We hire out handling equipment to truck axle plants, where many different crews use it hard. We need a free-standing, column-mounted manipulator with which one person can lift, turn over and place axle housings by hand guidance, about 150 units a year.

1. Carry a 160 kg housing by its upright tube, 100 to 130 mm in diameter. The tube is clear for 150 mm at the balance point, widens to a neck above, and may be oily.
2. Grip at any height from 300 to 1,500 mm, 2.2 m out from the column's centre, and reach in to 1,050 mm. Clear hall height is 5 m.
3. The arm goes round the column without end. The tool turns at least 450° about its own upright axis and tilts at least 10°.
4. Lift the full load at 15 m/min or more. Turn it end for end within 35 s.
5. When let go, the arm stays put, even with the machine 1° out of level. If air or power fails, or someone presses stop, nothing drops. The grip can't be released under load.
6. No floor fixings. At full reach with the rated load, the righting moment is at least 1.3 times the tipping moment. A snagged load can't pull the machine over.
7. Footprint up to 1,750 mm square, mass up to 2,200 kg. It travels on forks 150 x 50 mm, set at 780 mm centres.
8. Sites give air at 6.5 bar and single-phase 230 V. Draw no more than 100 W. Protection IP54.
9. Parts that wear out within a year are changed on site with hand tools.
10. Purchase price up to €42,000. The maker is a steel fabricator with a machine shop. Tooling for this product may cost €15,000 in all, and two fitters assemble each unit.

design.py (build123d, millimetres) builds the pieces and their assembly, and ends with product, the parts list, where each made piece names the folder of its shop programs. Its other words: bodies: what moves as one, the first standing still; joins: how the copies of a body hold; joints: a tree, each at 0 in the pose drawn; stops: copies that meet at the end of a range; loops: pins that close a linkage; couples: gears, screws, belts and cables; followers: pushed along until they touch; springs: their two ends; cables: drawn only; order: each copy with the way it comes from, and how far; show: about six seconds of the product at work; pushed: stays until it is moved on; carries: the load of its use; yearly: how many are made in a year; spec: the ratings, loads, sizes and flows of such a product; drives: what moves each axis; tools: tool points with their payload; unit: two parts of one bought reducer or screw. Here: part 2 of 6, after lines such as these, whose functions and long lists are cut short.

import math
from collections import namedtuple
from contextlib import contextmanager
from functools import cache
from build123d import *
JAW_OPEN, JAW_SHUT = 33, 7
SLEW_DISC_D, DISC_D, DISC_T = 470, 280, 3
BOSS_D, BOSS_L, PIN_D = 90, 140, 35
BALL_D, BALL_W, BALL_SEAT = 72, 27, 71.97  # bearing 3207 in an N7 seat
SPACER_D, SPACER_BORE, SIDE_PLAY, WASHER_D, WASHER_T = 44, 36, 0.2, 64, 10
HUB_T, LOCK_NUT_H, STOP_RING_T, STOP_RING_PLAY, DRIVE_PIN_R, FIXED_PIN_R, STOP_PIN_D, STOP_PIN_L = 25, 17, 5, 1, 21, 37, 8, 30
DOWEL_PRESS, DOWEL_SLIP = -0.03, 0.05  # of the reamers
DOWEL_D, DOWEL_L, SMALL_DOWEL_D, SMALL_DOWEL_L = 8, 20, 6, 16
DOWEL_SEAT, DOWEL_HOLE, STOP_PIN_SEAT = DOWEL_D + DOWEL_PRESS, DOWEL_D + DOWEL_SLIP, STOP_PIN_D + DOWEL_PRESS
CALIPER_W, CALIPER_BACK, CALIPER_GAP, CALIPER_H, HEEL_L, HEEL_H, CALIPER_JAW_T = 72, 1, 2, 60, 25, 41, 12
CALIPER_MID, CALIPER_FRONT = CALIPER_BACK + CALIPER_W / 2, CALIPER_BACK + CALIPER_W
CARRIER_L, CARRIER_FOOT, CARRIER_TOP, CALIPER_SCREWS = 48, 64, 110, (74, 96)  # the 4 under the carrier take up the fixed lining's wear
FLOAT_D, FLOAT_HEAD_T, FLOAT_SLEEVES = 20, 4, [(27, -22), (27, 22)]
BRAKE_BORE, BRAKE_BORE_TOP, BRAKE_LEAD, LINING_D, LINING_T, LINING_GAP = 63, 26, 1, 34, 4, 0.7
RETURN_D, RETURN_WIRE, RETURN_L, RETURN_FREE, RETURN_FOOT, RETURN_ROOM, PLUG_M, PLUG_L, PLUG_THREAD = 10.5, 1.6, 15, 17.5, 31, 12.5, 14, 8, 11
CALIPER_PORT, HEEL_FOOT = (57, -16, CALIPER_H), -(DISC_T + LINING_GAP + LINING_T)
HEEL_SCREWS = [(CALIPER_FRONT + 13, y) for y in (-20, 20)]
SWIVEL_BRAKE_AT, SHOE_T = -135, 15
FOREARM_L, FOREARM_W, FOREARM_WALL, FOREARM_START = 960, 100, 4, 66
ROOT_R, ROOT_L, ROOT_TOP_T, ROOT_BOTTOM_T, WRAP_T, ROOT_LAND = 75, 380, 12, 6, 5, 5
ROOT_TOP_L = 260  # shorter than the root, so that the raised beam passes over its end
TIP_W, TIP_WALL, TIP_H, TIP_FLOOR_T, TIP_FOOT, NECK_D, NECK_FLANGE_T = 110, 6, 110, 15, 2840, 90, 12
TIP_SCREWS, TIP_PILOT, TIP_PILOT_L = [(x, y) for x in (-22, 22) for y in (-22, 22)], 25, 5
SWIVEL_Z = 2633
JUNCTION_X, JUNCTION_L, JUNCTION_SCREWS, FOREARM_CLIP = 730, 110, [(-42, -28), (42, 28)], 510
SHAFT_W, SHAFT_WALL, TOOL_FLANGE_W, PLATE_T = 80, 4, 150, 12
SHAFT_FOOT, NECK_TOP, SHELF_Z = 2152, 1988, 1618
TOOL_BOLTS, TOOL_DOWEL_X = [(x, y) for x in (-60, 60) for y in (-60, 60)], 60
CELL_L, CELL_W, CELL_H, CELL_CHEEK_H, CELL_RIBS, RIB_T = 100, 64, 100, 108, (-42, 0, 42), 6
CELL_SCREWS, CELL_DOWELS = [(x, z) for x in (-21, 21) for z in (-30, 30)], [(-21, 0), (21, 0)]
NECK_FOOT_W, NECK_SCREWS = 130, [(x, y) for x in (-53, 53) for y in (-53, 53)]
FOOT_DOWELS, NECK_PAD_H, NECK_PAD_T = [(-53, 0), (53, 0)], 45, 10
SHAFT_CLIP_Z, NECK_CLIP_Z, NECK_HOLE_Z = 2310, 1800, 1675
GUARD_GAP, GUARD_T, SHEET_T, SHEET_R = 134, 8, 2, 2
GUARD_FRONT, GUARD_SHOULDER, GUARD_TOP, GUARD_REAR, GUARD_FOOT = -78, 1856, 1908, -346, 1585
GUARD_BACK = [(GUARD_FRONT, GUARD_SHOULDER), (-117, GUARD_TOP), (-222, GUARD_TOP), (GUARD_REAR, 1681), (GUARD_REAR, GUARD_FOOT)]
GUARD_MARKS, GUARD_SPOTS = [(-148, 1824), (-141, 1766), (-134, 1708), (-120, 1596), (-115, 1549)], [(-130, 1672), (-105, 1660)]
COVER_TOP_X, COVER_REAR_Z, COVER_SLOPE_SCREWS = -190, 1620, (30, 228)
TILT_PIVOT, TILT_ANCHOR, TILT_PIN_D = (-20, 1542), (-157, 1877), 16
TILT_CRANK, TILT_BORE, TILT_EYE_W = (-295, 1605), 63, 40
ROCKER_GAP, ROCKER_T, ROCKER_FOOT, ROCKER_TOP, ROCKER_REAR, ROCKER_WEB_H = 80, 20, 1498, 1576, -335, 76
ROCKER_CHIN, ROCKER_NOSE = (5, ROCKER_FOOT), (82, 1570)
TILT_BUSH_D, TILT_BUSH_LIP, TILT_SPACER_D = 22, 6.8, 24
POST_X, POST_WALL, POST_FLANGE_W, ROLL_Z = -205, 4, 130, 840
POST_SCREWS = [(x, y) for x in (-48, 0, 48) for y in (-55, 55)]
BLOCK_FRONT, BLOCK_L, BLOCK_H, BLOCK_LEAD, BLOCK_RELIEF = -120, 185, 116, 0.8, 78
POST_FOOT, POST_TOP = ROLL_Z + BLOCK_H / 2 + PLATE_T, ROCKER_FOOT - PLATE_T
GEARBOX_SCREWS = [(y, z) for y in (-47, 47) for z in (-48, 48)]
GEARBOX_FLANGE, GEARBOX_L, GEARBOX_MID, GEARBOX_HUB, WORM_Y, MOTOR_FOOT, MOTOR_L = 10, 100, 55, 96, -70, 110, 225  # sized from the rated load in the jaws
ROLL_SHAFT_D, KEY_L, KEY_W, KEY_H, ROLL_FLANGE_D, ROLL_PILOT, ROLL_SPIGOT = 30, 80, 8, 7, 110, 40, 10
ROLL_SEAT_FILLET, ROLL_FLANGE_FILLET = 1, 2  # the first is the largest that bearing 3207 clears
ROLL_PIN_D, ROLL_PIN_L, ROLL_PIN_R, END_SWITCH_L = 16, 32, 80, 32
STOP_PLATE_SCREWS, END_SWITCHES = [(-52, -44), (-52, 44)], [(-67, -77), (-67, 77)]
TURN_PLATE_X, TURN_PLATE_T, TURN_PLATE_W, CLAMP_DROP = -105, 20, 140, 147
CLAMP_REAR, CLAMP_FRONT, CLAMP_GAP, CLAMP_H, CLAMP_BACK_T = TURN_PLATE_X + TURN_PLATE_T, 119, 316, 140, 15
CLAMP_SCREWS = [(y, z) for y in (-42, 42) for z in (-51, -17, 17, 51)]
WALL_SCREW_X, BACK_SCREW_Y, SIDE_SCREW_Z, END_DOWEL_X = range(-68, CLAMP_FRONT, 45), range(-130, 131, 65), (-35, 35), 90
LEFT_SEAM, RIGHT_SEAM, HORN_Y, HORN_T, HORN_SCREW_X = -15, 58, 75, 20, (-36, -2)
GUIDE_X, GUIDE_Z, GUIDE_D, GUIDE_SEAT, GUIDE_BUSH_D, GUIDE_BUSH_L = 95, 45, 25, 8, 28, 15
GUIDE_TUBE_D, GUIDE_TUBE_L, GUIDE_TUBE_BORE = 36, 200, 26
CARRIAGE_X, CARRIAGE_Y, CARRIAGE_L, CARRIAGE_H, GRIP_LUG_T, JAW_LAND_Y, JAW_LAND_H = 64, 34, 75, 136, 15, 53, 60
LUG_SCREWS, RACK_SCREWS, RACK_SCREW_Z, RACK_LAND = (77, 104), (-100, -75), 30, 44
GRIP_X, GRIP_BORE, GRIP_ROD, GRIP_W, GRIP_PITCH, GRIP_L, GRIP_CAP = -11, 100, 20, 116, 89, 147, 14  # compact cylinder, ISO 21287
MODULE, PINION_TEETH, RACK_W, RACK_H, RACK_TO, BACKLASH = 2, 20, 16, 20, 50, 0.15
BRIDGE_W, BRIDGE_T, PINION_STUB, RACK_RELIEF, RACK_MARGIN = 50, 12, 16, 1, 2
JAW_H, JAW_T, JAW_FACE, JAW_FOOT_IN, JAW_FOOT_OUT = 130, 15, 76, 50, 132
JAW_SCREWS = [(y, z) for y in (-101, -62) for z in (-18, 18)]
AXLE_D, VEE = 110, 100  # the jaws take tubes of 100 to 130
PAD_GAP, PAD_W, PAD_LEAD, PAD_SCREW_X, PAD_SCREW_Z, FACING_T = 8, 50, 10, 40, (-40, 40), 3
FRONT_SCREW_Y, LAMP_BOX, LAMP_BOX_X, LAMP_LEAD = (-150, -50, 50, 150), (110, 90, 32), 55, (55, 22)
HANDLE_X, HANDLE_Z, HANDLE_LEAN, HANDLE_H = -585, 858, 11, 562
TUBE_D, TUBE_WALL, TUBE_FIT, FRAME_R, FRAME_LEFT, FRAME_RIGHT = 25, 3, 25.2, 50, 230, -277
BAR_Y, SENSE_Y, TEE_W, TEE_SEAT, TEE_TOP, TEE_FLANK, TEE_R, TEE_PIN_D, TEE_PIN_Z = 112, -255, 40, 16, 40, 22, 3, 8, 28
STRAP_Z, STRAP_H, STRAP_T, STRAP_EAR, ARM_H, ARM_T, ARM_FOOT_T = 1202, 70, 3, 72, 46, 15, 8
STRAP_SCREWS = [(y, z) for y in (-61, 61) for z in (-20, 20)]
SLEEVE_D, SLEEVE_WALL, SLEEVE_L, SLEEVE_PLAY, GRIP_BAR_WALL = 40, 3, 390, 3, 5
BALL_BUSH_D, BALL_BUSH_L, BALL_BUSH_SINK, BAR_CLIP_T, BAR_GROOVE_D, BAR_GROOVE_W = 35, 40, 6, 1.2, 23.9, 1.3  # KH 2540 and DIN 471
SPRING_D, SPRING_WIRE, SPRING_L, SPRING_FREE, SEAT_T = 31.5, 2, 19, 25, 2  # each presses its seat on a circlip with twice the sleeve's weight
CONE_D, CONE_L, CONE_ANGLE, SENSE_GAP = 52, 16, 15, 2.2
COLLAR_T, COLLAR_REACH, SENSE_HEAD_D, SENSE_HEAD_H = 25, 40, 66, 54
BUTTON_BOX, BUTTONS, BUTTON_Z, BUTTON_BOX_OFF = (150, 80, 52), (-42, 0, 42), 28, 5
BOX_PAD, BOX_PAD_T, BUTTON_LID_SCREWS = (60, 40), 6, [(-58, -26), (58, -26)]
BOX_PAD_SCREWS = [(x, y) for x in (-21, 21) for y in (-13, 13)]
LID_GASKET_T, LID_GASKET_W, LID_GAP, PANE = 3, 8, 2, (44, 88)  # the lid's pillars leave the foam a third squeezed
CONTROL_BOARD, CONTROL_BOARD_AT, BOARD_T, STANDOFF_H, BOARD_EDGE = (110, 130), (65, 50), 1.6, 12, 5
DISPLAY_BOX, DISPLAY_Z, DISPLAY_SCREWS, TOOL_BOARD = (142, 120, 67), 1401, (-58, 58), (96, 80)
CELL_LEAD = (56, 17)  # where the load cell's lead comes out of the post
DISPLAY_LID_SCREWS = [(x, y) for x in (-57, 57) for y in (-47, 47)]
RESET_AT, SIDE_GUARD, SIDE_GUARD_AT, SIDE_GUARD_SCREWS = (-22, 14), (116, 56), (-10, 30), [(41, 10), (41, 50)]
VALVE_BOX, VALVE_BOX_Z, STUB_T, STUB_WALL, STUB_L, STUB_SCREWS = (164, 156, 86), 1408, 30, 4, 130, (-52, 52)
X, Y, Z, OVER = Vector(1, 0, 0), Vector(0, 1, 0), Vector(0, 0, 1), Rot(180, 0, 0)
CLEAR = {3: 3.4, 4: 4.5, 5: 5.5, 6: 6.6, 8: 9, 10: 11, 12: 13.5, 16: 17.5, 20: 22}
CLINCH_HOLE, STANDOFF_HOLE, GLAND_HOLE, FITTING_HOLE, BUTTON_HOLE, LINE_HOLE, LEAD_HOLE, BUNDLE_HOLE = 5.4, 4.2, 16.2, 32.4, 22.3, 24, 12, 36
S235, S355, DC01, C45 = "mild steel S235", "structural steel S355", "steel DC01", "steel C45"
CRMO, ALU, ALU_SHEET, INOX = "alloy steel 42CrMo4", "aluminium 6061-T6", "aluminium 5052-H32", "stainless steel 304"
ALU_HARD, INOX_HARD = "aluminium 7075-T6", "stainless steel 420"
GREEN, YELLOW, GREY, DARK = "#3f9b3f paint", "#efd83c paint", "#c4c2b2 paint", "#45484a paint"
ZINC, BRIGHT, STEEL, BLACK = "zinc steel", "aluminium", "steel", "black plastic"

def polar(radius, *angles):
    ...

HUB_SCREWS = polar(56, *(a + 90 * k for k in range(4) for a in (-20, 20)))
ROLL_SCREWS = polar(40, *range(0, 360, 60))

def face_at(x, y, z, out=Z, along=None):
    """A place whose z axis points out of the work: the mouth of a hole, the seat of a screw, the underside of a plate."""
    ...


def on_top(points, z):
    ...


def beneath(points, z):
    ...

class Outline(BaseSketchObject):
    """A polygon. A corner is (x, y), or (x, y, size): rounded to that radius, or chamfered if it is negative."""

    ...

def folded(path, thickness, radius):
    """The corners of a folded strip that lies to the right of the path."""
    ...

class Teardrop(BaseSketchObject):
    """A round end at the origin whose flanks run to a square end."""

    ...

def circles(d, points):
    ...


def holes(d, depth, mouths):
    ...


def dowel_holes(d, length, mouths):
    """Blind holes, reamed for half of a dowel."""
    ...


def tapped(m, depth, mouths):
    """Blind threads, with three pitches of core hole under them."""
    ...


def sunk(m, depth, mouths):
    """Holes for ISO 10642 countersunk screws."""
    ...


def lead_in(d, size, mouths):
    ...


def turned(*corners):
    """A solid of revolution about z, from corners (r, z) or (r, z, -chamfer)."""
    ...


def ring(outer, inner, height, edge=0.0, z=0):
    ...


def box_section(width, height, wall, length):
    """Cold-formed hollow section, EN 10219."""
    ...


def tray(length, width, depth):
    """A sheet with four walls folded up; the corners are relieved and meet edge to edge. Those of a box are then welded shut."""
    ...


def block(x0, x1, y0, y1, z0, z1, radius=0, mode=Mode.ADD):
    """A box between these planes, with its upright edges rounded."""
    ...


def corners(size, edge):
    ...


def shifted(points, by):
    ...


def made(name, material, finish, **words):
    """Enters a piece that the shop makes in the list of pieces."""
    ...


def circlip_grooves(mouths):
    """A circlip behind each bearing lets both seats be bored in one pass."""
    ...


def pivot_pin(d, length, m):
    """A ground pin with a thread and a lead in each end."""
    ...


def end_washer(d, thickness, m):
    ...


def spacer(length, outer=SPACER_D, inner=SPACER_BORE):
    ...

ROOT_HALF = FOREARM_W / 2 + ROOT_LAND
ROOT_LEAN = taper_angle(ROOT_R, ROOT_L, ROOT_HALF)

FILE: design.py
@made("Caliper body", ALU, BRIGHT)
def make_caliper_body():
    heel, under, top = CALIPER_FRONT + HEEL_L, [face_at(CALIPER_MID, 0, CALIPER_GAP, -Z)], [Pos(CALIPER_MID, 0, CALIPER_H)]
    with BuildPart() as p:
        with BuildSketch(Plane.XZ):
            Outline((CALIPER_BACK, CALIPER_GAP), (CALIPER_FRONT, CALIPER_GAP), (CALIPER_FRONT, HEEL_FOOT), (heel, HEEL_FOOT), (heel, HEEL_H), (CALIPER_FRONT, HEEL_H),
                    (CALIPER_FRONT, CALIPER_H), (CALIPER_BACK, CALIPER_H))
        extrude(amount=CALIPER_W / 2, both=True)
        holes(BRAKE_BORE, BRAKE_BORE_TOP - CALIPER_GAP, under)
        lead_in(BRAKE_BORE, BRAKE_LEAD, under)
        holes(PLUG_M, PLUG_THREAD, top)  # M14 x 1.5
        holes(RETURN_ROOM, CALIPER_H - RETURN_FOOT, top)
        holes(CLEAR[6], CALIPER_H - BRAKE_BORE_TOP, top)
        holes(10, 12, [Pos(*CALIPER_PORT)])  # M10 x 1
        holes(9, CALIPER_H - BRAKE_BORE_TOP, [Pos(*CALIPER_PORT)])  # air passage
        tapped(10, 19, on_top(FLOAT_SLEEVES, CALIPER_H))
        holes(CLEAR[8], HEEL_H - HEEL_FOOT, on_top(HEEL_SCREWS, HEEL_H))
    return p.part


@made("Caliper jaw", S355, ZINC)
def make_caliper_jaw():
    half, heel = CALIPER_W / 2, CALIPER_FRONT + HEEL_L
    with BuildPart() as p:
        with BuildSketch():
            Outline((12, -half, 28), (heel, -half, 3), (heel, half, 3), (12, half, 28))
            circles(8, HEEL_SCREWS)  # M8
        extrude(amount=CALIPER_JAW_T)
    return p.part


PISTON_FOOT = LINING_GAP + LINING_T
PISTON_H, PISTON_GROOVE, PISTON_BOSS = BRAKE_BORE_TOP - PISTON_FOOT, 12, 20


@made("Brake piston", "brass C360", "brass")
def make_brake_piston():
    """Air presses it on the disc and lifts the caliper until the other lining bites too."""
    outer, root = (BRAKE_BORE - 0.1) / 2, BRAKE_BORE / 2 - 2.5
    with BuildPart() as p:
        turned((0, 0), (outer, 0, -0.5), (outer, PISTON_GROOVE - 2), (root, PISTON_GROOVE - 2), (root, PISTON_GROOVE + 2), (outer, PISTON_GROOVE + 2), (outer, PISTON_H - 1, -1),
               (PISTON_BOSS / 2, PISTON_H - 1), (PISTON_BOSS / 2, PISTON_H), (0, PISTON_H))
        tapped(5, 11, [Pos(0, 0, PISTON_H)])
    return p.part


@made("Return spring", "spring steel", "phosphated steel")
def make_return_spring():
    with BuildPart() as p:
        ring(RETURN_D, RETURN_D - 2 * RETURN_WIRE, RETURN_L)
    return p.part


@made("Caliper shoe", S235, ZINC)
def make_caliper_shoe():
    with BuildPart() as p:
        with BuildSketch():
            with Locations((0, sum(CALIPER_SCREWS) / 2)):
                RectangleRounded(50, 60, 4)
            circles(CLEAR[10], [(0, z) for z in CALIPER_SCREWS])
        extrude(amount=SHOE_T)
    return p.part


# ======================================================================== forearm

@made("Forearm tube", S355, GREEN)
def make_forearm_tube():
    with BuildPart() as p:
        box_section(FOREARM_W, FOREARM_W, FOREARM_WALL, FOREARM_L - TIP_W / 2 - FOREARM_START)
        side = [(FOREARM_CLIP, 0), *shifted(JUNCTION_SCREWS, (JUNCTION_X, 0))]
        holes(4, FOREARM_WALL, [face_at(-FOREARM_W / 2, up, x - FOREARM_START, -X) for x, up in side])  # M4
    return p.part


def root_plate(length, thickness, hole):
    with BuildPart() as p:
        with BuildSketch():
            Teardrop(ROOT_R, length, ROOT_HALF + (ROOT_L - length) * math.tan(math.radians(ROOT_LEAN)))
            circles(hole, HUB_SCREWS)
        extrude(amount=thickness)
    return p.part


@made("Root top", S355, GREEN)
def make_root_top():
    return root_plate(ROOT_TOP_L, ROOT_TOP_T, CLEAR[10])


@made("Root bottom", S355, GREEN)
def make_root_bottom():
    return root_plate(ROOT_L, ROOT_BOTTOM_T, 18)  # the hub's screws and their key pass here


@made("Root wrap", S235, GREEN)
def make_root_wrap():
    outer = ROOT_R - ROOT_LAND
    inner = outer - WRAP_T
    normal, run = Vector(polar(1, 90 - ROOT_LEAN)[0]), Vector(polar(1, -ROOT_LEAN)[0])
    leg = (inner * normal.Y - FOREARM_W / 2) / -run.Y
    with BuildPart() as p:
        with BuildSketch():
            with BuildLine():
                for radius in (inner, outer):
                    start = normal * radius
                    ThreePointArc(start, (-radius, 0), (start.X, -start.Y))
                flank = Polyline(normal * inner, normal * inner + run * leg, normal * outer + run * leg, normal * outer)
                mirror(flank, Plane.XZ)
            make_face()
        extrude(amount=FOREARM_W)
    return p.part


@made("Tip tube", S355, GREEN)
def make_tip_tube():
    with BuildPart() as p:
        box_section(TIP_W, TIP_W, TIP_WALL, TIP_H)
    return p.part


def tip_plate(thickness, hole):
    with BuildPart() as p:
        with BuildSketch():
            RectangleRounded(TIP_W, TIP_W, 2 * TIP_WALL)
            circles(hole, TIP_SCREWS)
        extrude(amount=thickness)
    return p.part


@made("Tip floor", S355, GREEN)
def make_tip_floor():
    with BuildPart() as p:
        add(tip_plate(TIP_FLOOR_T, CLEAR[12]))
        holes(TIP_PILOT, TIP_FLOOR_T, [Pos(0, 0, TIP_FLOOR_T)])
    return p.part


@made("Tip lid", S355, GREEN)
def make_tip_lid():
    return tip_plate(TIP_WALL, 20)  # the neck's screws and their key pass here


# ======================================================================== shaft, load cell and tilt head

SHAFT_TOP, NECK_FOOT = SWIVEL_Z - DISC_T - HUB_T, SHELF_Z + 2 * PLATE_T


@made("Shaft tube", S355, YELLOW)
def make_shaft_tube():
    with BuildPart() as p:
        box_section(SHAFT_W, SHAFT_W, SHAFT_WALL, SHAFT_TOP - SHAFT_FOOT)
        holes(4, SHAFT_WALL, [face_at(0, SHAFT_W / 2, SHAFT_CLIP_Z - SHAFT_FOOT, Y)])  # M4
    return p.part


@made("Tool flange", S355, YELLOW)
def make_tool_flange():
    """Each of a pair carries one dowel, and takes that of the other."""
    with BuildPart() as p:
        with BuildSketch():
            RectangleRounded(TOOL_FLANGE_W, TOOL_FLANGE_W, 6)
            circles(CLEAR[12], TOOL_BOLTS)
            circles(DOWEL_SEAT, [(TOOL_DOWEL_X, 0)])
            circles(DOWEL_HOLE, [(-TOOL_DOWEL_X, 0)])
            circles(30, [(0, 0)])
        extrude(amount=PLATE_T)
    return p.part


CELL_REACH = (SHAFT_FOOT - NECK_TOP) / 2 - 2 * PLATE_T


@made("Cell cheek", S355, YELLOW)
def make_cell_cheek():
    with BuildPart() as p:
        with BuildSketch():
            Outline((-CELL_L / 2, -CELL_REACH), (CELL_L / 2, -CELL_REACH), (CELL_L / 2, CELL_CHEEK_H - CELL_REACH, 4), (-CELL_L / 2, CELL_CHEEK_H - CELL_REACH, 4))
            circles(CLEAR[10], CELL_SCREWS)
            circles(DOWEL_SEAT, CELL_DOWELS)
        extrude(amount=PLATE_T)
    return p.part


@made("Cell rib", S355, YELLOW)
def make_cell_rib():
    with BuildPart() as p:
        with BuildSketch():
            Outline((0, 0, -6), (26, 0), (26, 12), (12, CELL_CHEEK_H - 4), (0, CELL_CHEEK_H - 4))
        extrude(amount=RIB_T)
    return p.part


@made("Neck tube", S355, YELLOW)
def make_neck_tube():
    with BuildPart() as p:
        box_section(SHAFT_W, SHAFT_W, SHAFT_WALL, NECK_TOP - NECK_FOOT)
        holes(4, SHAFT_WALL, [face_at(0, SHAFT_W / 2, NECK_CLIP_Z - NECK_FOOT, Y)])  # M4
        holes(25, SHAFT_WALL, [face_at(SHAFT_W / 2, 0, NECK_HOLE_Z - NECK_FOOT, X)])
    return p.part


@made("Neck foot", S355, YELLOW)
def make_neck_foot():
    with BuildPart() as p:
        with BuildSketch():
            RectangleRounded(NECK_FOOT_W, NECK_FOOT_W, 6)
            circles(CLEAR[10], NECK_SCREWS)
            circles(DOWEL_HOLE, FOOT_DOWELS)
            circles(30, [(0, 0)])
        extrude(amount=PLATE_T)
    return p.part


@made("Neck pad", S355, YELLOW)
def make_neck_pad():
    with BuildPart() as p:
        with BuildSketch():
            Outline((-SHAFT_W / 2, 0), (SHAFT_W / 2, 0), (SHAFT_W / 2, NECK_PAD_H, 3), (-SHAFT_W / 2, NECK_PAD_H, 3))
        extrude(amount=NECK_PAD_T)
    return p.part


GUARD_W, ROCKER_W = GUARD_GAP + 2 * GUARD_T, ROCKER_GAP + 2 * ROCKER_T


@made("Shelf", S355, YELLOW)
def make_shelf():
    half = GUARD_W / 2 + 7
    with BuildPart() as p:
        with BuildSketch():
            Outline((GUARD_FRONT, -half), (85, -half, 4), (85, half, 4), (GUARD_FRONT, half))
            circles(10, NECK_SCREWS)  # M10
            circles(DOWEL_SEAT, FOOT_DOWELS)
            circles(30, [(0, 0)])
        extrude(amount=PLATE_T)
    return p.part


def guard_edge():
    """Where the cover's screws go into the back edge of the guard: x, z and the edge's outward normal."""
    ridge, eaves = (Vector(x, 0, z) for x, z in GUARD_BACK[2:4])
    slope = (eaves - ridge).normalized()
    on_slope = [ridge + slope * run for run in COVER_SLOPE_SCREWS]
    return [(COVER_TOP_X, GUARD_TOP, Z), *[(spot.X, spot.Z, Y.cross(slope)) for spot in on_slope], (GUARD_REAR, COVER_REAR_Z, -X)]


@made("Guard side", S355, YELLOW)
def make_guard_side():
    shoulder, *folds, heel = GUARD_BACK
    with BuildPart() as p:
        with BuildSketch():
            with Locations((0, -SHELF_Z)):
                Outline(shoulder, *[(x, z, 4) for x, z in folds], heel, (-6, 1503, 14), (48, SHELF_Z), (GUARD_FRONT, SHELF_Z))
                circles(TILT_PIN_D, [TILT_PIVOT, TILT_ANCHOR])
                circles(CLEAR[6], GUARD_MARKS)
                circles(CLEAR[4], GUARD_SPOTS)
        extrude(amount=GUARD_T)
        tapped(4, 10, [face_at(x, z - SHELF_Z, GUARD_T / 2, Vector(out.X, out.Z)) for x, z, out in guard_edge()])
    return p.part


@made("Guard front", S355, YELLOW)
def make_guard_front():
    with BuildPart() as p:
        with BuildSketch():
            Rectangle(GUARD_GAP, GUARD_SHOULDER - SHELF_Z, align=(Align.CENTER, Align.MIN))
        extrude(amount=GUARD_T)
    return p.part


COVER_SCREWS = [face_at(x, side * (GUARD_GAP + GUARD_T) / 2, z, out) * Pos(0, 0, SHEET_T) for side in (-1, 1) for x, z, out in guard_edge()]


@made("Guard cover", DC01, YELLOW)
def make_guard_cover():
    with BuildPart() as p:
        with BuildSketch(Plane.XZ):
            Outline(*folded(shifted(GUARD_BACK, (0, -GUARD_TOP)), SHEET_T, SHEET_R))
        extrude(amount=GUARD_W / 2 + 1, both=True)
        holes(CLEAR[4], SHEET_T, [Pos(0, 0, -GUARD_TOP) * seat for seat in COVER_SCREWS])
    return p.part


@made("Tilt pin", CRMO, STEEL)
def make_tilt_pin():
    return pivot_pin(TILT_PIN_D, GUARD_W, 8)


@made("Crank pin", CRMO, STEEL)
def make_crank_pin():
    with BuildPart() as p:
        ring(TILT_PIN_D + 0.04, 0, ROCKER_W, 1)  # pressed into the rocker
    return p.part


@made("Tilt washer", C45, ZINC)
def make_tilt_washer():
    return end_washer(30, 6, 8)


TILT_SPACER_L = (GUARD_GAP - TILT_EYE_W) / 2 - SIDE_PLAY


@made("Tilt spacer", S355, ZINC)
def make_tilt_spacer():
    return spacer(TILT_SPACER_L, TILT_SPACER_D, TILT_PIN_D + 1)


@made("Tilt bush", "phosphor bronze", "bronze")
def make_tilt_bush():
    bore, seat = TILT_PIN_D / 2 + 0.025, TILT_BUSH_D / 2 + 0.025  # the bore closes by the press fit
    with BuildPart() as p:
        turned((bore, -ROCKER_T, -0.5), (seat, -ROCKER_T, -0.5), (seat, 0), (15, 0), (15, TILT_BUSH_LIP, -0.5), (bore, TILT_BUSH_LIP, -0.5))
    return p.part


ROCKER_GROOVES = sorted({POST_X + x for x, _ in POST_SCREWS})


def rocker_blank():
    x, z = TILT_CRANK
    with BuildPart() as p:
        with BuildSketch():
            with Locations((0, -ROCKER_FOOT)):
                Outline((ROCKER_REAR, ROCKER_FOOT), (*ROCKER_CHIN, 10), (*ROCKER_NOSE, 2), (56, ROCKER_TOP), (x + 30, ROCKER_TOP, 5), (x + 22, z + 22, 14), (x - 22, z + 22, 14), (ROCKER_REAR, ROCKER_TOP, 5))
                circles(TILT_BUSH_D, [TILT_PIVOT])
                circles(TILT_PIN_D, [TILT_CRANK])
        extrude(amount=ROCKER_T)
    return p.part


def rocker_side(grooved_face):
    with BuildPart() as p:
        add(rocker_blank())
        with Locations(*[(groove, (ROCKER_TOP - ROCKER_FOOT) / 2, grooved_face) for groove in ROCKER_GROOVES]):
            Box(CLEAR[8], ROCKER_TOP - ROCKER_FOOT + 2, ROCKER_T, mode=Mode.SUBTRACT)
    return p.part


@made("Rocker right", S355, YELLOW)
def make_rocker_right():
    return rocker_side(ROCKER_T)


@made("Rocker left", S355, YELLOW)
def make_rocker_left():
    return rocker_side(0)


@made("Rocker web", S355, YELLOW)
def make_rocker_web():
    with BuildPart() as p:
        with BuildSketch():
            Rectangle(ROCKER_GAP, ROCKER_WEB_H, align=(Align.CENTER, Align.MIN))
        extrude(amount=8)
    return p.part


# ======================================================================== post and roll drive

@made("Post tube", S355, YELLOW)
def make_post_tube():
    with BuildPart() as p:
        box_section(SHAFT_W, SHAFT_W, POST_WALL, POST_TOP - POST_FOOT)
        holes(4, POST_WALL, [face_at(-SHAFT_W / 2, 0, DISPLAY_Z + z - POST_FOOT, -X) for z in DISPLAY_SCREWS])  # M4
        holes(LEAD_HOLE, POST_WALL, [face_at(-SHAFT_W / 2, CELL_LEAD[1], DISPLAY_Z + CELL_LEAD[0] - POST_FOOT, -X)])
    return p.part


@made("Post flange", S355, YELLOW)
def make_post_flange():
    with BuildPart() as p:
        with BuildSketch():
            RectangleRounded(POST_FLANGE_W, POST_FLANGE_W, 5)
            circles(CLEAR[8], POST_SCREWS)
            circles(DOWEL_HOLE, FOOT_DOWELS)
            circles(30, [(0, 0)])
        extrude(amount=PLATE_T)
    return p.part


@made("Box stub", S235, YELLOW)
def make_box_stub():
    with BuildPart() as p:
        box_section(STUB_T, 50, STUB_WALL, STUB_L)
        holes(4, STUB_WALL, [face_at(STUB_T / 2, 0, STUB_L / 2 + z, X) for z in STUB_SCREWS])  # M4
    return p.part


@made("Roll block", ALU, BRIGHT)
def make_roll_block():
    ends = [face_at(0, 0, 0, X), face_at(-BOSS_L, 0, 0, -X)]  # the bearings stand as in a link's boss
    with BuildPart() as p:
        Box(BLOCK_L, POST_FLANGE_W, BLOCK_H, align=(Align.MAX, Align.CENTER, Align.CENTER))
        holes(BALL_SEAT, BOSS_L, ends[:1])
        holes(BLOCK_RELIEF, BLOCK_L - BOSS_L, [face_at(-BLOCK_L, 0, 0, -X)])
        circlip_grooves(ends)
        lead_in(BALL_SEAT, BLOCK_LEAD, ends)
        tapped(8, 21, on_top(shifted(POST_SCREWS, (POST_X - BLOCK_FRONT, 0)), BLOCK_H / 2))
        dowel_holes(DOWEL_SEAT, DOWEL_L, on_top(shifted(FOOT_DOWELS, (POST_X - BLOCK_FRONT, 0)), BLOCK_H / 2))
        tapped(8, 22, [face_at(-BLOCK_L, y, z, -X) for y, z in GEARBOX_SCREWS])
        tapped(8, 20, [face_at(0, y, z, X) for y, z in STOP_PLATE_SCREWS])
    return p.part


@made("Stop plate", S355, ZINC)
def make_stop_plate():
    """The turn plate's pin meets its two ends, half a turn apart; a switch beside each sees the plate come."""
    face, half = -ROLL_PIN_D / 2, ROLL_PIN_R + 12
    with BuildPart() as p:
        with BuildSketch():
            Outline((face, -half, 2), (face, half, 2), (-82, half, 8), (-82, -half, 8))
            circles(ROLL_FLANGE_D + 4, [(0, 0)])
            circles(12, END_SWITCHES)  # M12 x 1
        extrude(amount=PLATE_T)
        sunk(8, PLATE_T, on_top(STOP_PLATE_SCREWS, PLATE_T))
    return p.part


ROLL_SEAT = BLOCK_FRONT - TURN_PLATE_X
ROLL_HUB = ROLL_SEAT - BLOCK_L - GEARBOX_MID
ROLL_END = ROLL_HUB - GEARBOX_HUB / 2 + 1
ROLL_STEP = ROLL_HUB + GEARBOX_HUB / 2
ROLL_SEAT_END, ROLL_COLLAR_L = ROLL_STEP + 2, ROLL_SEAT - BOSS_L - ROLL_STEP
KEY_FLOOR, KEY_AT = ROLL_SHAFT_D / 2 - 4, ROLL_HUB + 2


def roll_shaft_blank(stock=0):
    """As turned, with so much left for grinding on the bearings' seat and its shoulder."""
    end, seat, shoulder, pilot = (ROLL_SHAFT_D - 0.02) / 2, PIN_D / 2 + stock, ROLL_SEAT - stock, (ROLL_PILOT - 0.05) / 2
    with BuildPart() as p:
        turned((0, ROLL_END), (end, ROLL_END, -1), (end, ROLL_SEAT_END), (seat, ROLL_SEAT_END, -1 - stock), (seat, shoulder, ROLL_SEAT_FILLET - stock), (SPACER_D / 2, shoulder),
               (SPACER_D / 2, -PLATE_T, ROLL_FLANGE_FILLET), (ROLL_FLANGE_D / 2, -PLATE_T, -1), (ROLL_FLANGE_D / 2, 0, -1), (pilot, 0), (pilot, ROLL_SPIGOT, -1), (0, ROLL_SPIGOT))
    return p.part


@made("Roll shaft", CRMO, STEEL)
def make_roll_shaft():
    """Each half turn reverses its bending, so the front bearing's seat and both fillets are induction hardened."""
    with BuildPart() as p:
        add(roll_shaft_blank())
        holes(10, PLATE_T, on_top(ROLL_SCREWS, 0))  # M10
        tapped(10, 15, [face_at(0, 0, ROLL_END, -Z)])
        with BuildSketch(Plane.YZ.offset(KEY_FLOOR)):  # keyway, DIN 6885
            with Locations((0, KEY_AT)):
                SlotOverall(KEY_L, KEY_W, rotation=90)
        extrude(amount=KEY_H, mode=Mode.SUBTRACT)
    return p.part


@made("Roll collar", S355, STEEL)
def make_roll_collar():
    return spacer(ROLL_COLLAR_L)


# ======================================================================== clamp

CLAMP_OUT = CLAMP_H / 2 + PLATE_T
CLAMP_HOSE_Y = 91


@made("Turn plate", ALU, YELLOW)
def make_turn_plate():
    half, low = TURN_PLATE_W / 2, -CLAMP_DROP - CLAMP_OUT
    with BuildPart() as p:
        with BuildSketch():
            Outline((-half, low, 4), (half, low, 4), (half, 66, 4), (-half, 66, 4))
            circles(ROLL_PILOT, [(0, 0)])
            circles(ROLL_PIN_D + DOWEL_PRESS, [(0, -ROLL_PIN_R)])
        extrude(amount=TURN_PLATE_T)
        sunk(10, TURN_PLATE_T, on_top(ROLL_SCREWS, TURN_PLATE_T))
        sunk(10, TURN_PLATE_T, beneath(shifted(CLAMP_SCREWS, (0, -CLAMP_DROP)), 0))
    return p.part


def wall_edges(places, thickness):
    """Mouths on the upper and the lower edge of a wall."""
    return [face_at(x, side * CLAMP_H / 2, thickness / 2, Y * side) for x in places for side in (-1, 1)]


def clamp_wall(start, end, thickness, screws):
    block(start, end, -CLAMP_H / 2, CLAMP_H / 2, 0, thickness)
    tapped(6, 15, wall_edges([x for x in screws if start < x < end], thickness))


@made("Clamp back", ALU, YELLOW)
def make_clamp_back():
    half = CLAMP_GAP / 2
    with BuildPart() as p:
        clamp_wall(-half, half, CLAMP_BACK_T, BACK_SCREW_Y)
        holes(10, CLAMP_BACK_T, on_top(CLAMP_SCREWS, CLAMP_BACK_T))  # M10
        holes(BUNDLE_HOLE, CLAMP_BACK_T, [Pos(CLAMP_HOSE_Y, 0, CLAMP_BACK_T)])  # hoses and the grip switch's lead
        tapped(6, 15, [face_at(side * half, z, CLAMP_BACK_T / 2, X * side) for side in (-1, 1) for z in SIDE_SCREW_Z])
    return p.part


BACK_X, WALL_Y = CLAMP_REAR + CLAMP_BACK_T / 2, (CLAMP_GAP + PLATE_T) / 2
BRIDGE_SCREWS = [(CARRIAGE_X + 0.1 + BRIDGE_T / 2, y) for y in (-14, 14)]
BOX_SCREWS = [(BACK_X, y) for y in BACK_SCREW_Y] + [(x, y) for x in WALL_SCREW_X for y in (-WALL_Y, WALL_Y)] + BRIDGE_SCREWS
HORN_SCREWS = [(x, y) for x in HORN_SCREW_X for y in (-HORN_Y, HORN_Y)]
LAMP_BOX_SCREWS = [(LAMP_BOX_X, y) for y in (-40, 40)]


@made("Clamp plate", ALU, YELLOW)
def make_clamp_plate():
    """The same above and below; its inner face lies down."""
    half = CLAMP_GAP / 2 + PLATE_T
    with BuildPart() as p:
        with BuildSketch():
            Outline((CLAMP_REAR, -half), (CLAMP_FRONT, -half), (CLAMP_FRONT, half), (CLAMP_REAR, half))
            circles(CLEAR[6], BOX_SCREWS)
            circles(SMALL_DOWEL_D + DOWEL_SLIP, [(END_DOWEL_X, -WALL_Y), (END_DOWEL_X, WALL_Y)])
            circles(4, LAMP_BOX_SCREWS)  # M4
            circles(LEAD_HOLE, [(LAMP_LEAD[0], -LAMP_LEAD[1])])  # the lamp's lead
        extrude(amount=PLATE_T)
        sunk(8, PLATE_T, beneath(HORN_SCREWS, 0))
        tapped(4, 10, [face_at(CLAMP_FRONT, y, PLATE_T / 2, X) for y in FRONT_SCREW_Y])
    return p.part


SIDE_SCREWS = on_top([(BACK_X, z) for z in SIDE_SCREW_Z], PLATE_T)


def clamp_side(seam):
    with BuildPart() as p:
        clamp_wall(CLAMP_REAR, seam, PLATE_T, WALL_SCREW_X)
        sunk(6, PLATE_T, SIDE_SCREWS)
    return p.part


@made("Clamp side left", ALU, YELLOW)
def make_clamp_side_left():
    return clamp_side(LEFT_SEAM)


@made("Clamp side right", ALU, YELLOW)
def make_clamp_side_right():
    return clamp_side(RIGHT_SEAM)


ROD_SEAT_D, ROD_SEATS, END_DOWELS = GUIDE_D + 0.03, beneath([(GUIDE_X, -GUIDE_Z), (GUIDE_X, GUIDE_Z)], 0), wall_edges([END_DOWEL_X], PLATE_T)


def end_plate(seam):
    """Both guide rods stand in seats that are bored in one set-up."""
    with BuildPart() as p:
        clamp_wall(seam + 1, CLAMP_FRONT, PLATE_T, WALL_SCREW_X)
        holes(ROD_SEAT_D, GUIDE_SEAT, ROD_SEATS)
        lead_in(ROD_SEAT_D, 0.5, ROD_SEATS)
        dowel_holes(SMALL_DOWEL_D + DOWEL_PRESS, SMALL_DOWEL_L, END_DOWELS)
    return p.part


@made("End plate left", ALU, BRIGHT)
def make_end_plate_left():
    return end_plate(LEFT_SEAM)


@made("End plate right", ALU, BRIGHT)
def make_end_plate_right():
    return end_plate(RIGHT_SEAM)

@made("Horn", S355, YELLOW)
def make_horn():
    """Steadies the neck of the axle housing."""
    with BuildPart() as p:
        with BuildSketch():
            Outline((-50, 0), (12, 0), (16, 72, 90), (76, 138, 6), (58, 156, 6), (-46, 92, 130))
        extrude(amount=HORN_T)
        tapped(8, 16, [face_at(x, 0, HORN_T / 2, -Y) for x in HORN_SCREW_X])
    return p.part


CARRIAGE_OUT, CARRIAGE_FRONT, JAW_LAND = CARRIAGE_Y + CARRIAGE_L, CLAMP_FRONT - 1, CLAMP_FRONT + SHEET_T + 1
WINDOW_IN, WINDOW_OUT = JAW_LAND_Y - JAW_SHUT - 2, CARRIAGE_OUT + JAW_OPEN + 2
FRONT_SCREWS = [(y, side * (CLAMP_H + PLATE_T) / 2) for y in FRONT_SCREW_Y for side in (-1, 1)]


@made("Clamp front", DC01, YELLOW)
def make_clamp_front():
    with BuildPart() as p:
        with BuildSketch():
            RectangleRounded(CLAMP_GAP + 2 * PLATE_T, 2 * CLAMP_OUT, 3)
            with Locations(*[(side * (WINDOW_IN + WINDOW_OUT) / 2, 0) for side in (-1, 1)]):
                RectangleRounded(WINDOW_OUT - WINDOW_IN, JAW_LAND_H + 4, 2, mode=Mode.SUBTRACT)
            circles(CLEAR[4], FRONT_SCREWS)
        extrude(amount=SHEET_T)
    return p.part


@made("Shutter", INOX, "stainless steel")
def make_shutter():
    """Moves with its jaw, and keeps fingers out of the window over the whole stroke."""
    inner, outer, half = JAW_OPEN + 2 - WINDOW_IN, -WINDOW_OUT - JAW_SHUT - 2, JAW_LAND_H / 2 + 15
    with BuildPart() as p:
        with BuildSketch():
            Outline(*[(y, z, 8) for y, z in ((outer, -half), (inner, -half), (inner, half), (outer, half))])
            circles(CLEAR[8], JAW_SCREWS)
        extrude(amount=SHEET_T)
    return p.part


GUIDE_L = CLAMP_GAP + 2 * GUIDE_SEAT - 0.3


@made("Guide rod", "hardened shaft steel", "chrome")
def make_guide_rod():
    with BuildPart() as p:
        ring(GUIDE_D, 0, GUIDE_L, 1)
    return p.part


@made("Guide tube", C45, STEEL)
def make_guide_tube():
    """Pressed into its carriage up to the collar. Its bushes stand so far apart that a jaw keeps four fifths of the cylinder's force."""
    bore, seat, fit, top = GUIDE_TUBE_BORE / 2, GUIDE_BUSH_D / 2, (GUIDE_TUBE_D + 0.05) / 2, GUIDE_TUBE_L
    with BuildPart() as p:
        turned((seat, 0, -0.5), (fit + 2, 0, -0.5), (fit + 2, GRIP_LUG_T), (fit, GRIP_LUG_T), (fit, GRIP_LUG_T + CARRIAGE_L - 2), (fit - 0.3, GRIP_LUG_T + CARRIAGE_L), (fit - 0.3, top, -1),
               (seat, top, -0.5), (seat, top - GUIDE_BUSH_L), (bore, top - GUIDE_BUSH_L), (bore, GUIDE_BUSH_L), (seat, GUIDE_BUSH_L))
    return p.part


TUBE_SEAT, BUSH_SEAT = (face_at(GUIDE_X, -CARRIAGE_OUT, z, -Y) for z in (GUIDE_Z, -GUIDE_Z))
TUBE_ROOM_D, TUBE_ROOM_L = GUIDE_TUBE_D + 2, CARRIAGE_L - GUIDE_BUSH_L - 1


@made("Carriage", ALU, BRIGHT)
def make_carriage():
    """Runs on one rod by its tube, and on the other by a bush; the other jaw's tube enters beside that bush."""
    with BuildPart() as p:
        block(CARRIAGE_X, CARRIAGE_FRONT, -CARRIAGE_OUT, -CARRIAGE_Y, -CARRIAGE_H / 2, CARRIAGE_H / 2)
        block(CARRIAGE_FRONT, JAW_LAND, -CARRIAGE_OUT, -JAW_LAND_Y, -JAW_LAND_H / 2, JAW_LAND_H / 2)
        block(CARRIAGE_X, CARRIAGE_X + 1, RACK_LAND - CARRIAGE_OUT, -CARRIAGE_Y, -CARRIAGE_H / 2, CARRIAGE_H / 2, mode=Mode.SUBTRACT)  # the other jaw's rack passes here
        for d, depth, mouth in ((GUIDE_TUBE_D, CARRIAGE_L, TUBE_SEAT), (GUIDE_BUSH_D, GUIDE_BUSH_L, BUSH_SEAT)):
            holes(d, depth, [mouth])
            lead_in(d, 0.5, [mouth])
        holes(GUIDE_TUBE_BORE, CARRIAGE_L, [BUSH_SEAT])
        holes(TUBE_ROOM_D, TUBE_ROOM_L, [face_at(GUIDE_X, -CARRIAGE_Y, -GUIDE_Z, Y)])
        tapped(10, 22, [face_at(x, -CARRIAGE_OUT, 0, -Y) for x in LUG_SCREWS])
        tapped(6, 11, [face_at(CARRIAGE_X, y, RACK_SCREW_Z, -X) for y in RACK_SCREWS])
        tapped(8, 18, [face_at(JAW_LAND, y, z, X) for y, z in JAW_SCREWS])
    return p.part


GRIP_SCREWS = shifted(corners((GRIP_PITCH, GRIP_PITCH), 0), (GRIP_X, 0))


@made("Carriage lug", ALU_HARD, BRIGHT)
def make_carriage_lug():
    """The grip cylinder floats between the two lugs, so that each jaw gets its whole force."""
    rear, front, half, neck = GRIP_X - GRIP_W / 2, GRIP_X + GRIP_W / 2, GRIP_W / 2 + 2, GUIDE_Z - GUIDE_TUBE_D / 2 - 3
    with BuildPart() as p:
        with BuildSketch():
            upper = [(CARRIAGE_FRONT, neck, 4), (GUIDE_X - 16, neck, 15), (front, half, 10), (rear, half, 6), (rear, 30, 6), (rear + 10, 20, 6)]  # notched for the hoses
            Outline(*upper, *[(x, -z, r) for x, z, r in upper[::-1]])
        extrude(amount=GRIP_LUG_T)
        sunk(10, GRIP_LUG_T, on_top([*GRIP_SCREWS, *[(x, 0) for x in LUG_SCREWS]], GRIP_LUG_T))
        sunk(12, GRIP_LUG_T, [Pos(GRIP_X, 0, GRIP_LUG_T)])
    return p.part


PINION_R, TOOTH_PITCH, FLANK = MODULE * PINION_TEETH / 2, math.pi * MODULE, math.tan(math.radians(20))
RACK_GAPS = range(-3, 8)


@made("Rack", C45, "blackened steel")
def make_rack():
    tip, root = PINION_R - MODULE, PINION_R + 1.25 * MODULE
    half = (TOOTH_PITCH / 2 + BACKLASH) / 2
    with BuildPart() as p:
        with BuildSketch():
            Outline((-CARRIAGE_OUT, tip), (RACK_TO, tip), (RACK_TO, tip + RACK_H), (-CARRIAGE_OUT, tip + RACK_H))
            with Locations(*[(k * TOOTH_PITCH, 0) for k in RACK_GAPS]):
                Outline(*[(s * (half + (PINION_R - y) * FLANK), y) for s, y in ((-1, tip - 1), (1, tip - 1), (1, root), (-1, root))], mode=Mode.SUBTRACT)
        extrude(amount=RACK_W)
        sunk(6, RACK_W, beneath([(y, RACK_SCREW_Z) for y in RACK_SCREWS], 0))
    return p.part


PINION_CLIP, CLIP_GROOVE, CLIP_T = RACK_W + BRIDGE_T + 0.3, 12, 1.3


@made("Pinion", C45, "blackened steel")
def make_pinion():
    base, root, tip = PINION_R * math.cos(math.radians(20)), PINION_R - 1.25 * MODULE, PINION_R + MODULE

    def involute(r):
        angle = math.acos(min(base / r, 1))
        return math.tan(angle) - angle

    def flank(side):
        half = (TOOTH_PITCH / 2 - BACKLASH) / 2 / PINION_R + involute(PINION_R)
        return [polar(r, side * math.degrees(half - involute(r)))[0] for r in (root - 0.5, base, 19.3, PINION_R, 21, tip + 0.1)]
    stub, groove_top = (PINION_STUB - 0.04) / 2, PINION_CLIP + CLIP_T + 0.05
    with BuildPart() as p:
        with BuildSketch():
            Circle(root)
            with PolarLocations(0, PINION_TEETH):
                Outline(*flank(-1), *flank(1)[::-1])
            Circle(tip, mode=Mode.INTERSECT)
        extrude(amount=RACK_W - 0.2)
        turned((0, 1), (stub, 1), (stub, PINION_CLIP), (CLIP_GROOVE / 2, PINION_CLIP), (CLIP_GROOVE / 2, groove_top), (stub, groove_top), (stub, PINION_CLIP + 4, -0.5), (0, PINION_CLIP + 4))
    return p.part


RACK_WAY_Z, RACK_WAY_H = PINION_R - MODULE + RACK_H / 2, RACK_H + 2 * RACK_MARGIN


@made("Bridge", "brass C360", "brass")
def make_bridge():
    """Carries the pinion. It is relieved where the racks pass, on both faces, so that it goes in either way round."""
    with BuildPart() as p:
        Box(BRIDGE_W, BRIDGE_T, CLAMP_H)
        with Locations(*[(0, face * BRIDGE_T / 2, side * RACK_WAY_Z) for face in (-1, 1) for side in (-1, 1)]):
            Box(BRIDGE_W, 2 * RACK_RELIEF, RACK_WAY_H, mode=Mode.SUBTRACT)
        holes(PINION_STUB, BRIDGE_T, [face_at(0, BRIDGE_T / 2, 0, Y)])
        tapped(6, 15, [face_at(y, 0, s * CLAMP_H / 2, Z * s) for _, y in BRIDGE_SCREWS for s in (-1, 1)])
    return p.part


@made("Jaw foot", S355, ZINC)
def make_jaw_foot():
    with BuildPart() as p:
        with BuildSketch():
            Outline(*[(y, z, 3) for y, z in ((-JAW_FOOT_OUT, -JAW_H / 2), (-JAW_FOOT_IN, -JAW_H / 2), (-JAW_FOOT_IN, JAW_H / 2), (-JAW_FOOT_OUT, JAW_H / 2))])
        extrude(amount=PLATE_T)
        sunk(8, PLATE_T, on_top(JAW_SCREWS[2:], PLATE_T))
        holes(CLEAR[8], PLATE_T, on_top(JAW_SCREWS[:2], PLATE_T))
    return p.part


JAW_ROOT = JAW_LAND + SHEET_T + PLATE_T
AXLE_X, JAW_TIP = JAW_ROOT + PAD_GAP + PAD_W, JAW_ROOT + 2 * (PAD_GAP + PAD_W)
PAD_SCREWS = [(AXLE_X + s * PAD_SCREW_X, z) for s in (-1, 1) for z in PAD_SCREW_Z]


@made("Jaw finger", S355, ZINC)
def make_jaw_finger():
    with BuildPart() as p:
        with BuildSketch():
            Outline((JAW_ROOT, -JAW_H / 2), (JAW_TIP, -JAW_H / 2, 4), (JAW_TIP, JAW_H / 2, 4), (JAW_ROOT, JAW_H / 2))
            circles(CLEAR[6], PAD_SCREWS)
        extrude(amount=JAW_T)
    return p.part


@made("Jaw rib", S355, ZINC)
def make_jaw_rib():
    with BuildPart() as p:
        with BuildSketch():
            Outline((0, 0, -6), (0, -40), (8, -40), (90, -6), (90, 0))
        extrude(amount=10)
    return p.part


PAD_SLOPE, PAD_RUN = 90 - VEE / 2, PAD_W - PAD_LEAD
PAD_RISE = math.tan(math.radians(PAD_SLOPE))
PAD_THIN = round(JAW_FACE - (AXLE_D / 2 + FACING_T) / math.cos(math.radians(PAD_SLOPE)) + PAD_GAP * PAD_RISE, 1)
PAD_THICK = PAD_THIN + PAD_RUN * PAD_RISE
PAD_SECTION = [(PAD_GAP, 0), (PAD_GAP + PAD_W, 0), (PAD_GAP + PAD_W, PAD_THICK - PAD_LEAD), (PAD_GAP + PAD_RUN, PAD_THICK), (PAD_GAP, PAD_THIN)]


@made("Jaw pad", "phenolic laminate", "#8a4a28 plastic")
def make_jaw_pad():
    """Two of them make a vee; the bevel at its tip leads the axle in."""
    with BuildPart() as p:
        with BuildSketch():
            Outline(*PAD_SECTION)
        extrude(amount=JAW_H / 2, both=True)
        tapped(6, 17, [face_at(PAD_SCREW_X, 0, z, -Y) for z in PAD_SCREW_Z])
    return p.part


PAD_FACE = Pos(PAD_GAP + PAD_RUN / 2, (PAD_THIN + PAD_THICK) / 2, 0) * Rot(0, 0, PAD_SLOPE) * face_at(0, 0, 0, Y, X)


@made("Pad facing", "rubber NBR", "#8a4a28 plastic")
def make_pad_facing():
    """With 3.9 kN on each jaw the four hold twice the rated load on an oily axle (friction 0.3), and four times on a dry one."""
    with BuildPart() as p:
        with BuildSketch():
            RectangleRounded(52, JAW_H - 2, 2)
        extrude(amount=FACING_T)
    return p.part


@made("Lamp hood", DC01, YELLOW)
def make_lamp_hood():
    with BuildPart() as p:
        tray(*LAMP_BOX)
        holes(CLEAR[4], SHEET_T, beneath([(y, 0) for _, y in LAMP_BOX_SCREWS], 0))
        holes(12.2, SHEET_T, [face_at(0, -LAMP_BOX[1] / 2, 16, -Y)])
    return p.part


# ======================================================================== handle

@made("Handle strap", S235, YELLOW)
def make_handle_strap():
    half, ear = SHAFT_W / 2 + 0.2, SHAFT_W / 2 - 1
    with BuildPart() as p:
        with BuildSketch():
            Outline(*folded([(ear, STRAP_EAR), (ear, half), (-SHAFT_W / 2, half), (-SHAFT_W / 2, -half), (ear, -half), (ear, -STRAP_EAR)], STRAP_T, STRAP_T + 1))
        extrude(amount=STRAP_H / 2, both=True)
        holes(CLEAR[6], STRAP_T, [face_at(ear, y, z, X) for y, z in STRAP_SCREWS])
    return p.part


@made("Strap plate", S235, YELLOW)
def make_strap_plate():
    with BuildPart() as p:
        with BuildSketch():
            RectangleRounded(2 * STRAP_EAR, STRAP_H, 4)
            circles(6, STRAP_SCREWS)  # M6
        extrude(amount=8)
    return p.part


ARM_ROOT = POST_X - SHAFT_W / 2 - STRAP_T - ARM_FOOT_T


@made("Arm foot", S235, YELLOW)
def make_arm_foot():
    """Leads the arm's moment into the corners of the strap."""
    with BuildPart() as p:
        with BuildSketch():
            RectangleRounded(SHAFT_W - 10, STRAP_H - 4, 3)
        extrude(amount=ARM_FOOT_T)
    return p.part


@made("Handle arm", S235, YELLOW)
def make_handle_arm():
    lean = math.radians(HANDLE_LEAN)

    def spine(z):
        return (HANDLE_X + (STRAP_Z + z - HANDLE_Z) * math.tan(lean) + TUBE_D / 2 / math.cos(lean) - ARM_ROOT, z)
    with BuildPart() as p:
        with BuildSketch():
            Outline((0, 5 - ARM_H / 2), (0, 5 + ARM_H / 2), spine(5 + ARM_H / 2), spine(5 - ARM_H / 2))
        extrude(amount=ARM_T)
    return p.part


@made("Handle frame", S235, YELLOW)
def make_handle_frame():
    with BuildPart() as p:
        with BuildLine(Plane.YZ):
            FilletPolyline((FRAME_RIGHT, 0), (FRAME_LEFT, 0), (FRAME_LEFT, HANDLE_H), (FRAME_RIGHT, HANDLE_H), radius=FRAME_R)
        with BuildSketch(Plane.XZ.offset(-FRAME_RIGHT)):
            Circle(TUBE_D / 2)
            Circle(TUBE_D / 2 - TUBE_WALL, mode=Mode.SUBTRACT)
        sweep()
    return p.part


UPRIGHT_L = HANDLE_H - 2 * TEE_SEAT


def upright(ports=(), wall=TUBE_WALL):
    """A tube that is pinned into a tee at each end."""
    with BuildPart() as p:
        ring(TUBE_D, TUBE_D - 2 * wall, UPRIGHT_L, z=TEE_SEAT)
        holes(TEE_PIN_D, TUBE_D, [face_at(TUBE_D / 2, 0, z, X) for z in (TEE_PIN_Z, HANDLE_H - TEE_PIN_Z)])
        if ports:
            holes(8, TUBE_D / 2, [face_at(-TUBE_D / 2, 0, z, -X) for z in ports])
    return p.part


@made("Handle spine", S235, YELLOW)
def make_handle_spine():
    return upright()


@made("Sensor bar", INOX, "stainless steel")
def make_sensor_bar():
    return upright(range(70, HANDLE_H - 60, 30))


SLEEVE_FOOT = TEE_TOP + COLLAR_T + SLEEVE_PLAY + SEAT_T
SLEEVE_TOP = SLEEVE_FOOT + SLEEVE_L
BAR_GROOVES = (SLEEVE_FOOT + BAR_CLIP_T - BAR_GROOVE_W, SLEEVE_TOP - BAR_CLIP_T)


@made("Grip bar", "hardened shaft steel", "chrome")
def make_grip_bar():
    """From hollow linear shaft, which is sold ground to h6 with a skin of 60 HRC; the sleeve's ball bushes run on it."""
    with BuildPart() as p:
        add(upright(wall=GRIP_BAR_WALL))
        with BuildSketch(Plane.XZ) as grooves:
            with Locations(*[(BAR_GROOVE_D / 2, z) for z in BAR_GROOVES]):
                Rectangle(2, BAR_GROOVE_W, align=Align.MIN)
        revolve(grooves.sketch, Axis.Z, mode=Mode.SUBTRACT)
    return p.part


def box_pad():
    """A flat seat for a button box on a round tube."""
    with BuildPart() as p:
        with BuildSketch():
            RectangleRounded(*BOX_PAD, 4)
            circles(5, BOX_PAD_SCREWS)  # M5
        extrude(amount=BOX_PAD_T)
    return p.part


@made("Spine pad", S235, YELLOW)
def make_spine_pad():
    return box_pad()


@made("Bar pad", INOX, "stainless steel")
def make_bar_pad():
    return box_pad()


@made("Tube tee", ALU, YELLOW)
def make_tube_tee():
    with BuildPart() as p:
        block(-18, TEE_FLANK, -TEE_W / 2, TEE_W / 2, -18, TEE_TOP, TEE_R)
        holes(TUBE_FIT, TEE_W, [face_at(0, TEE_W / 2, 0, Y)])
        holes(TUBE_FIT, TEE_TOP - TEE_SEAT, [Pos(0, 0, TEE_TOP)])
        holes(8, TEE_FLANK, [face_at(TEE_FLANK, 0, 0, X)])  # M8
        holes(TEE_PIN_D, TEE_W, [face_at(TEE_FLANK, 0, TEE_PIN_Z, X)])
    return p.part


SPRING_SEAT = SPRING_L - SLEEVE_PLAY
COLLAR_R, PHOTOCELL_X, PHOTOCELL_FOOT = 23, 38, -9  # fingers round the sleeve reach to 43


@made("Grip collar", ALU, YELLOW)
def make_grip_collar():
    """Seats a centring spring, and holds one end of the light beam that sees the hand."""
    with BuildPart() as p:
        with BuildSketch():
            SlotCenterPoint((COLLAR_REACH / 2, 0), (0, 0), 2 * COLLAR_R)
        extrude(amount=COLLAR_T)
        holes(TUBE_FIT, COLLAR_T, [Pos(0, 0, COLLAR_T)])
        holes(SPRING_D + 1, SPRING_SEAT, [Pos(0, 0, COLLAR_T)])
        holes(12, COLLAR_T, [Pos(PHOTOCELL_X, 0, COLLAR_T)])  # M12
        holes(5, COLLAR_R, [face_at(0, COLLAR_R, 4.5, Y)])  # M5
    return p.part


@made("Grip sleeve", ALU, "#17181a paint")
def make_grip_sleeve():
    outer, bore, seat, depth = SLEEVE_D / 2, SLEEVE_D / 2 - SLEEVE_WALL, (BALL_BUSH_D - 0.02) / 2, BALL_BUSH_SINK + BALL_BUSH_L
    with BuildPart() as p:
        turned((seat, 0, -0.5), (outer, 0), (outer, SLEEVE_L), (seat, SLEEVE_L, -0.5), (seat, SLEEVE_L - depth), (bore, SLEEVE_L - depth), (bore, depth), (seat, depth))
    return p.part


CONE_TAPER = CONE_L * math.tan(math.radians(CONE_ANGLE))


@made("Sense cone", S235, "blackened steel")
def make_sense_cone():
    """Turns the sleeve's stroke into 0.8 each way of the gap that the sensor reads."""
    bore = (SLEEVE_D + 0.1) / 2
    with BuildPart() as p:
        turned((bore, 0), (CONE_D / 2, 0), (CONE_D / 2 - CONE_TAPER, CONE_L), (bore, CONE_L))
    return p.part


@made("Spring seat", INOX, "stainless steel")
def make_spring_seat():
    with BuildPart() as p:
        ring(SLEEVE_D, TUBE_D + 0.6, SEAT_T)
    return p.part


SENSE_HEAD_SKIRT = CONE_L + SEAT_T + 2 * SLEEVE_PLAY
SENSE_Z, SENSE_SCREW_Z, SENSOR_FACE = SLEEVE_PLAY + CONE_L / 2, SENSE_HEAD_H - 7, (CONE_D - CONE_TAPER) / 2 + SENSE_GAP


@made("Sense head", ALU, "#17181a paint")
def make_sense_head():
    skirt, seat, bore, top = CONE_D / 2 + 1, SPRING_D / 2 + 0.5, TUBE_FIT / 2, SENSE_HEAD_SKIRT + SPRING_SEAT
    with BuildPart() as p:
        turned((skirt, 0, -0.5), (SENSE_HEAD_D / 2, 0, -2), (SENSE_HEAD_D / 2, SENSE_HEAD_H, -2), (bore, SENSE_HEAD_H, -0.5), (bore, top), (seat, top), (seat, SENSE_HEAD_SKIRT), (skirt, SENSE_HEAD_SKIRT))
        holes(8, SENSE_HEAD_D / 2, [face_at(0, SENSE_HEAD_D / 2, SENSE_Z, Y), face_at(0, -SENSE_HEAD_D / 2, SENSE_SCREW_Z, -Y)])  # M8: sensor and set screw
    return p.part


@made("Centring spring", "spring steel", "phosphated steel")
def make_centring_spring():
    with BuildPart() as p:
        ring(SPRING_D, SPRING_D - 2 * SPRING_WIRE, SPRING_L)
    return p.part


# ======================================================================== boxes and boards

BUTTON_SEATS = [face_at(x, BUTTON_BOX[1] / 2, BUTTON_Z, Y, X) for x in BUTTONS]
BUTTON_GLAND = face_at(0, -BUTTON_BOX[1] / 2, BUTTON_Z, -Y, X)


@made("Button box", DC01, YELLOW)
def make_button_box():
    with BuildPart() as p:
        tray(*BUTTON_BOX[:2], BUTTON_BOX[2] - LID_GAP)
        holes(BUTTON_HOLE, SHEET_T, BUTTON_SEATS)
        holes(GLAND_HOLE, SHEET_T, [BUTTON_GLAND])
        holes(CLEAR[5], SHEET_T, beneath(shifted(BOX_PAD_SCREWS, (0, BUTTON_BOX_OFF)), 0))
        holes(CLEAR[4], SHEET_T, beneath(BUTTON_LID_SCREWS, 0))
    return p.part


@made("Button lid", DC01, YELLOW)
def make_button_lid():
    with BuildPart() as p:
        with BuildSketch():
            RectangleRounded(*BUTTON_BOX[:2], 2)
            circles(CLEAR[4], BUTTON_LID_SCREWS)
        extrude(amount=SHEET_T)
    return p.part


@made("Button plate", ALU_SHEET, DARK)
def make_button_plate():
    with BuildPart() as p:
        with BuildSketch():
            RectangleRounded(BUTTON_BOX[0] - 4, 48, 8)
            circles(BUTTON_HOLE, [(x, 0) for x in BUTTONS])
        extrude(amount=SHEET_T)
    return p.part


DISPLAY_GLANDS = [face_at(-DISPLAY_BOX[0] / 2, y, 46, -X, Z) for y in (-32, 0, 32)] + [face_at(x, DISPLAY_BOX[1] / 2, 46, Y, X) for x in (-32, 0, 32)]

SIDE_GUARD_SEATS = [face_at(x, -DISPLAY_BOX[1] / 2 - SHEET_T, z, -Y) for x, z in SIDE_GUARD_SCREWS]


@made("Display box", ALU_SHEET, "#b4b6ba paint")
def make_display_box():
    with BuildPart() as p:
        tray(*DISPLAY_BOX[:2], DISPLAY_BOX[2] - LID_GAP)
        holes(CLEAR[4], SHEET_T, beneath([(x, 0) for x in DISPLAY_SCREWS], 0))
        holes(CLEAR[4], SHEET_T, beneath(DISPLAY_LID_SCREWS, 0))
        holes(STANDOFF_HOLE, SHEET_T, beneath(corners(TOOL_BOARD, BOARD_EDGE), 0))
        holes(GLAND_HOLE, SHEET_T, DISPLAY_GLANDS)
        holes(LEAD_HOLE, SHEET_T, beneath([CELL_LEAD], 0))
        holes(3.3, 2 * SHEET_T, SIDE_GUARD_SEATS)
    return p.part
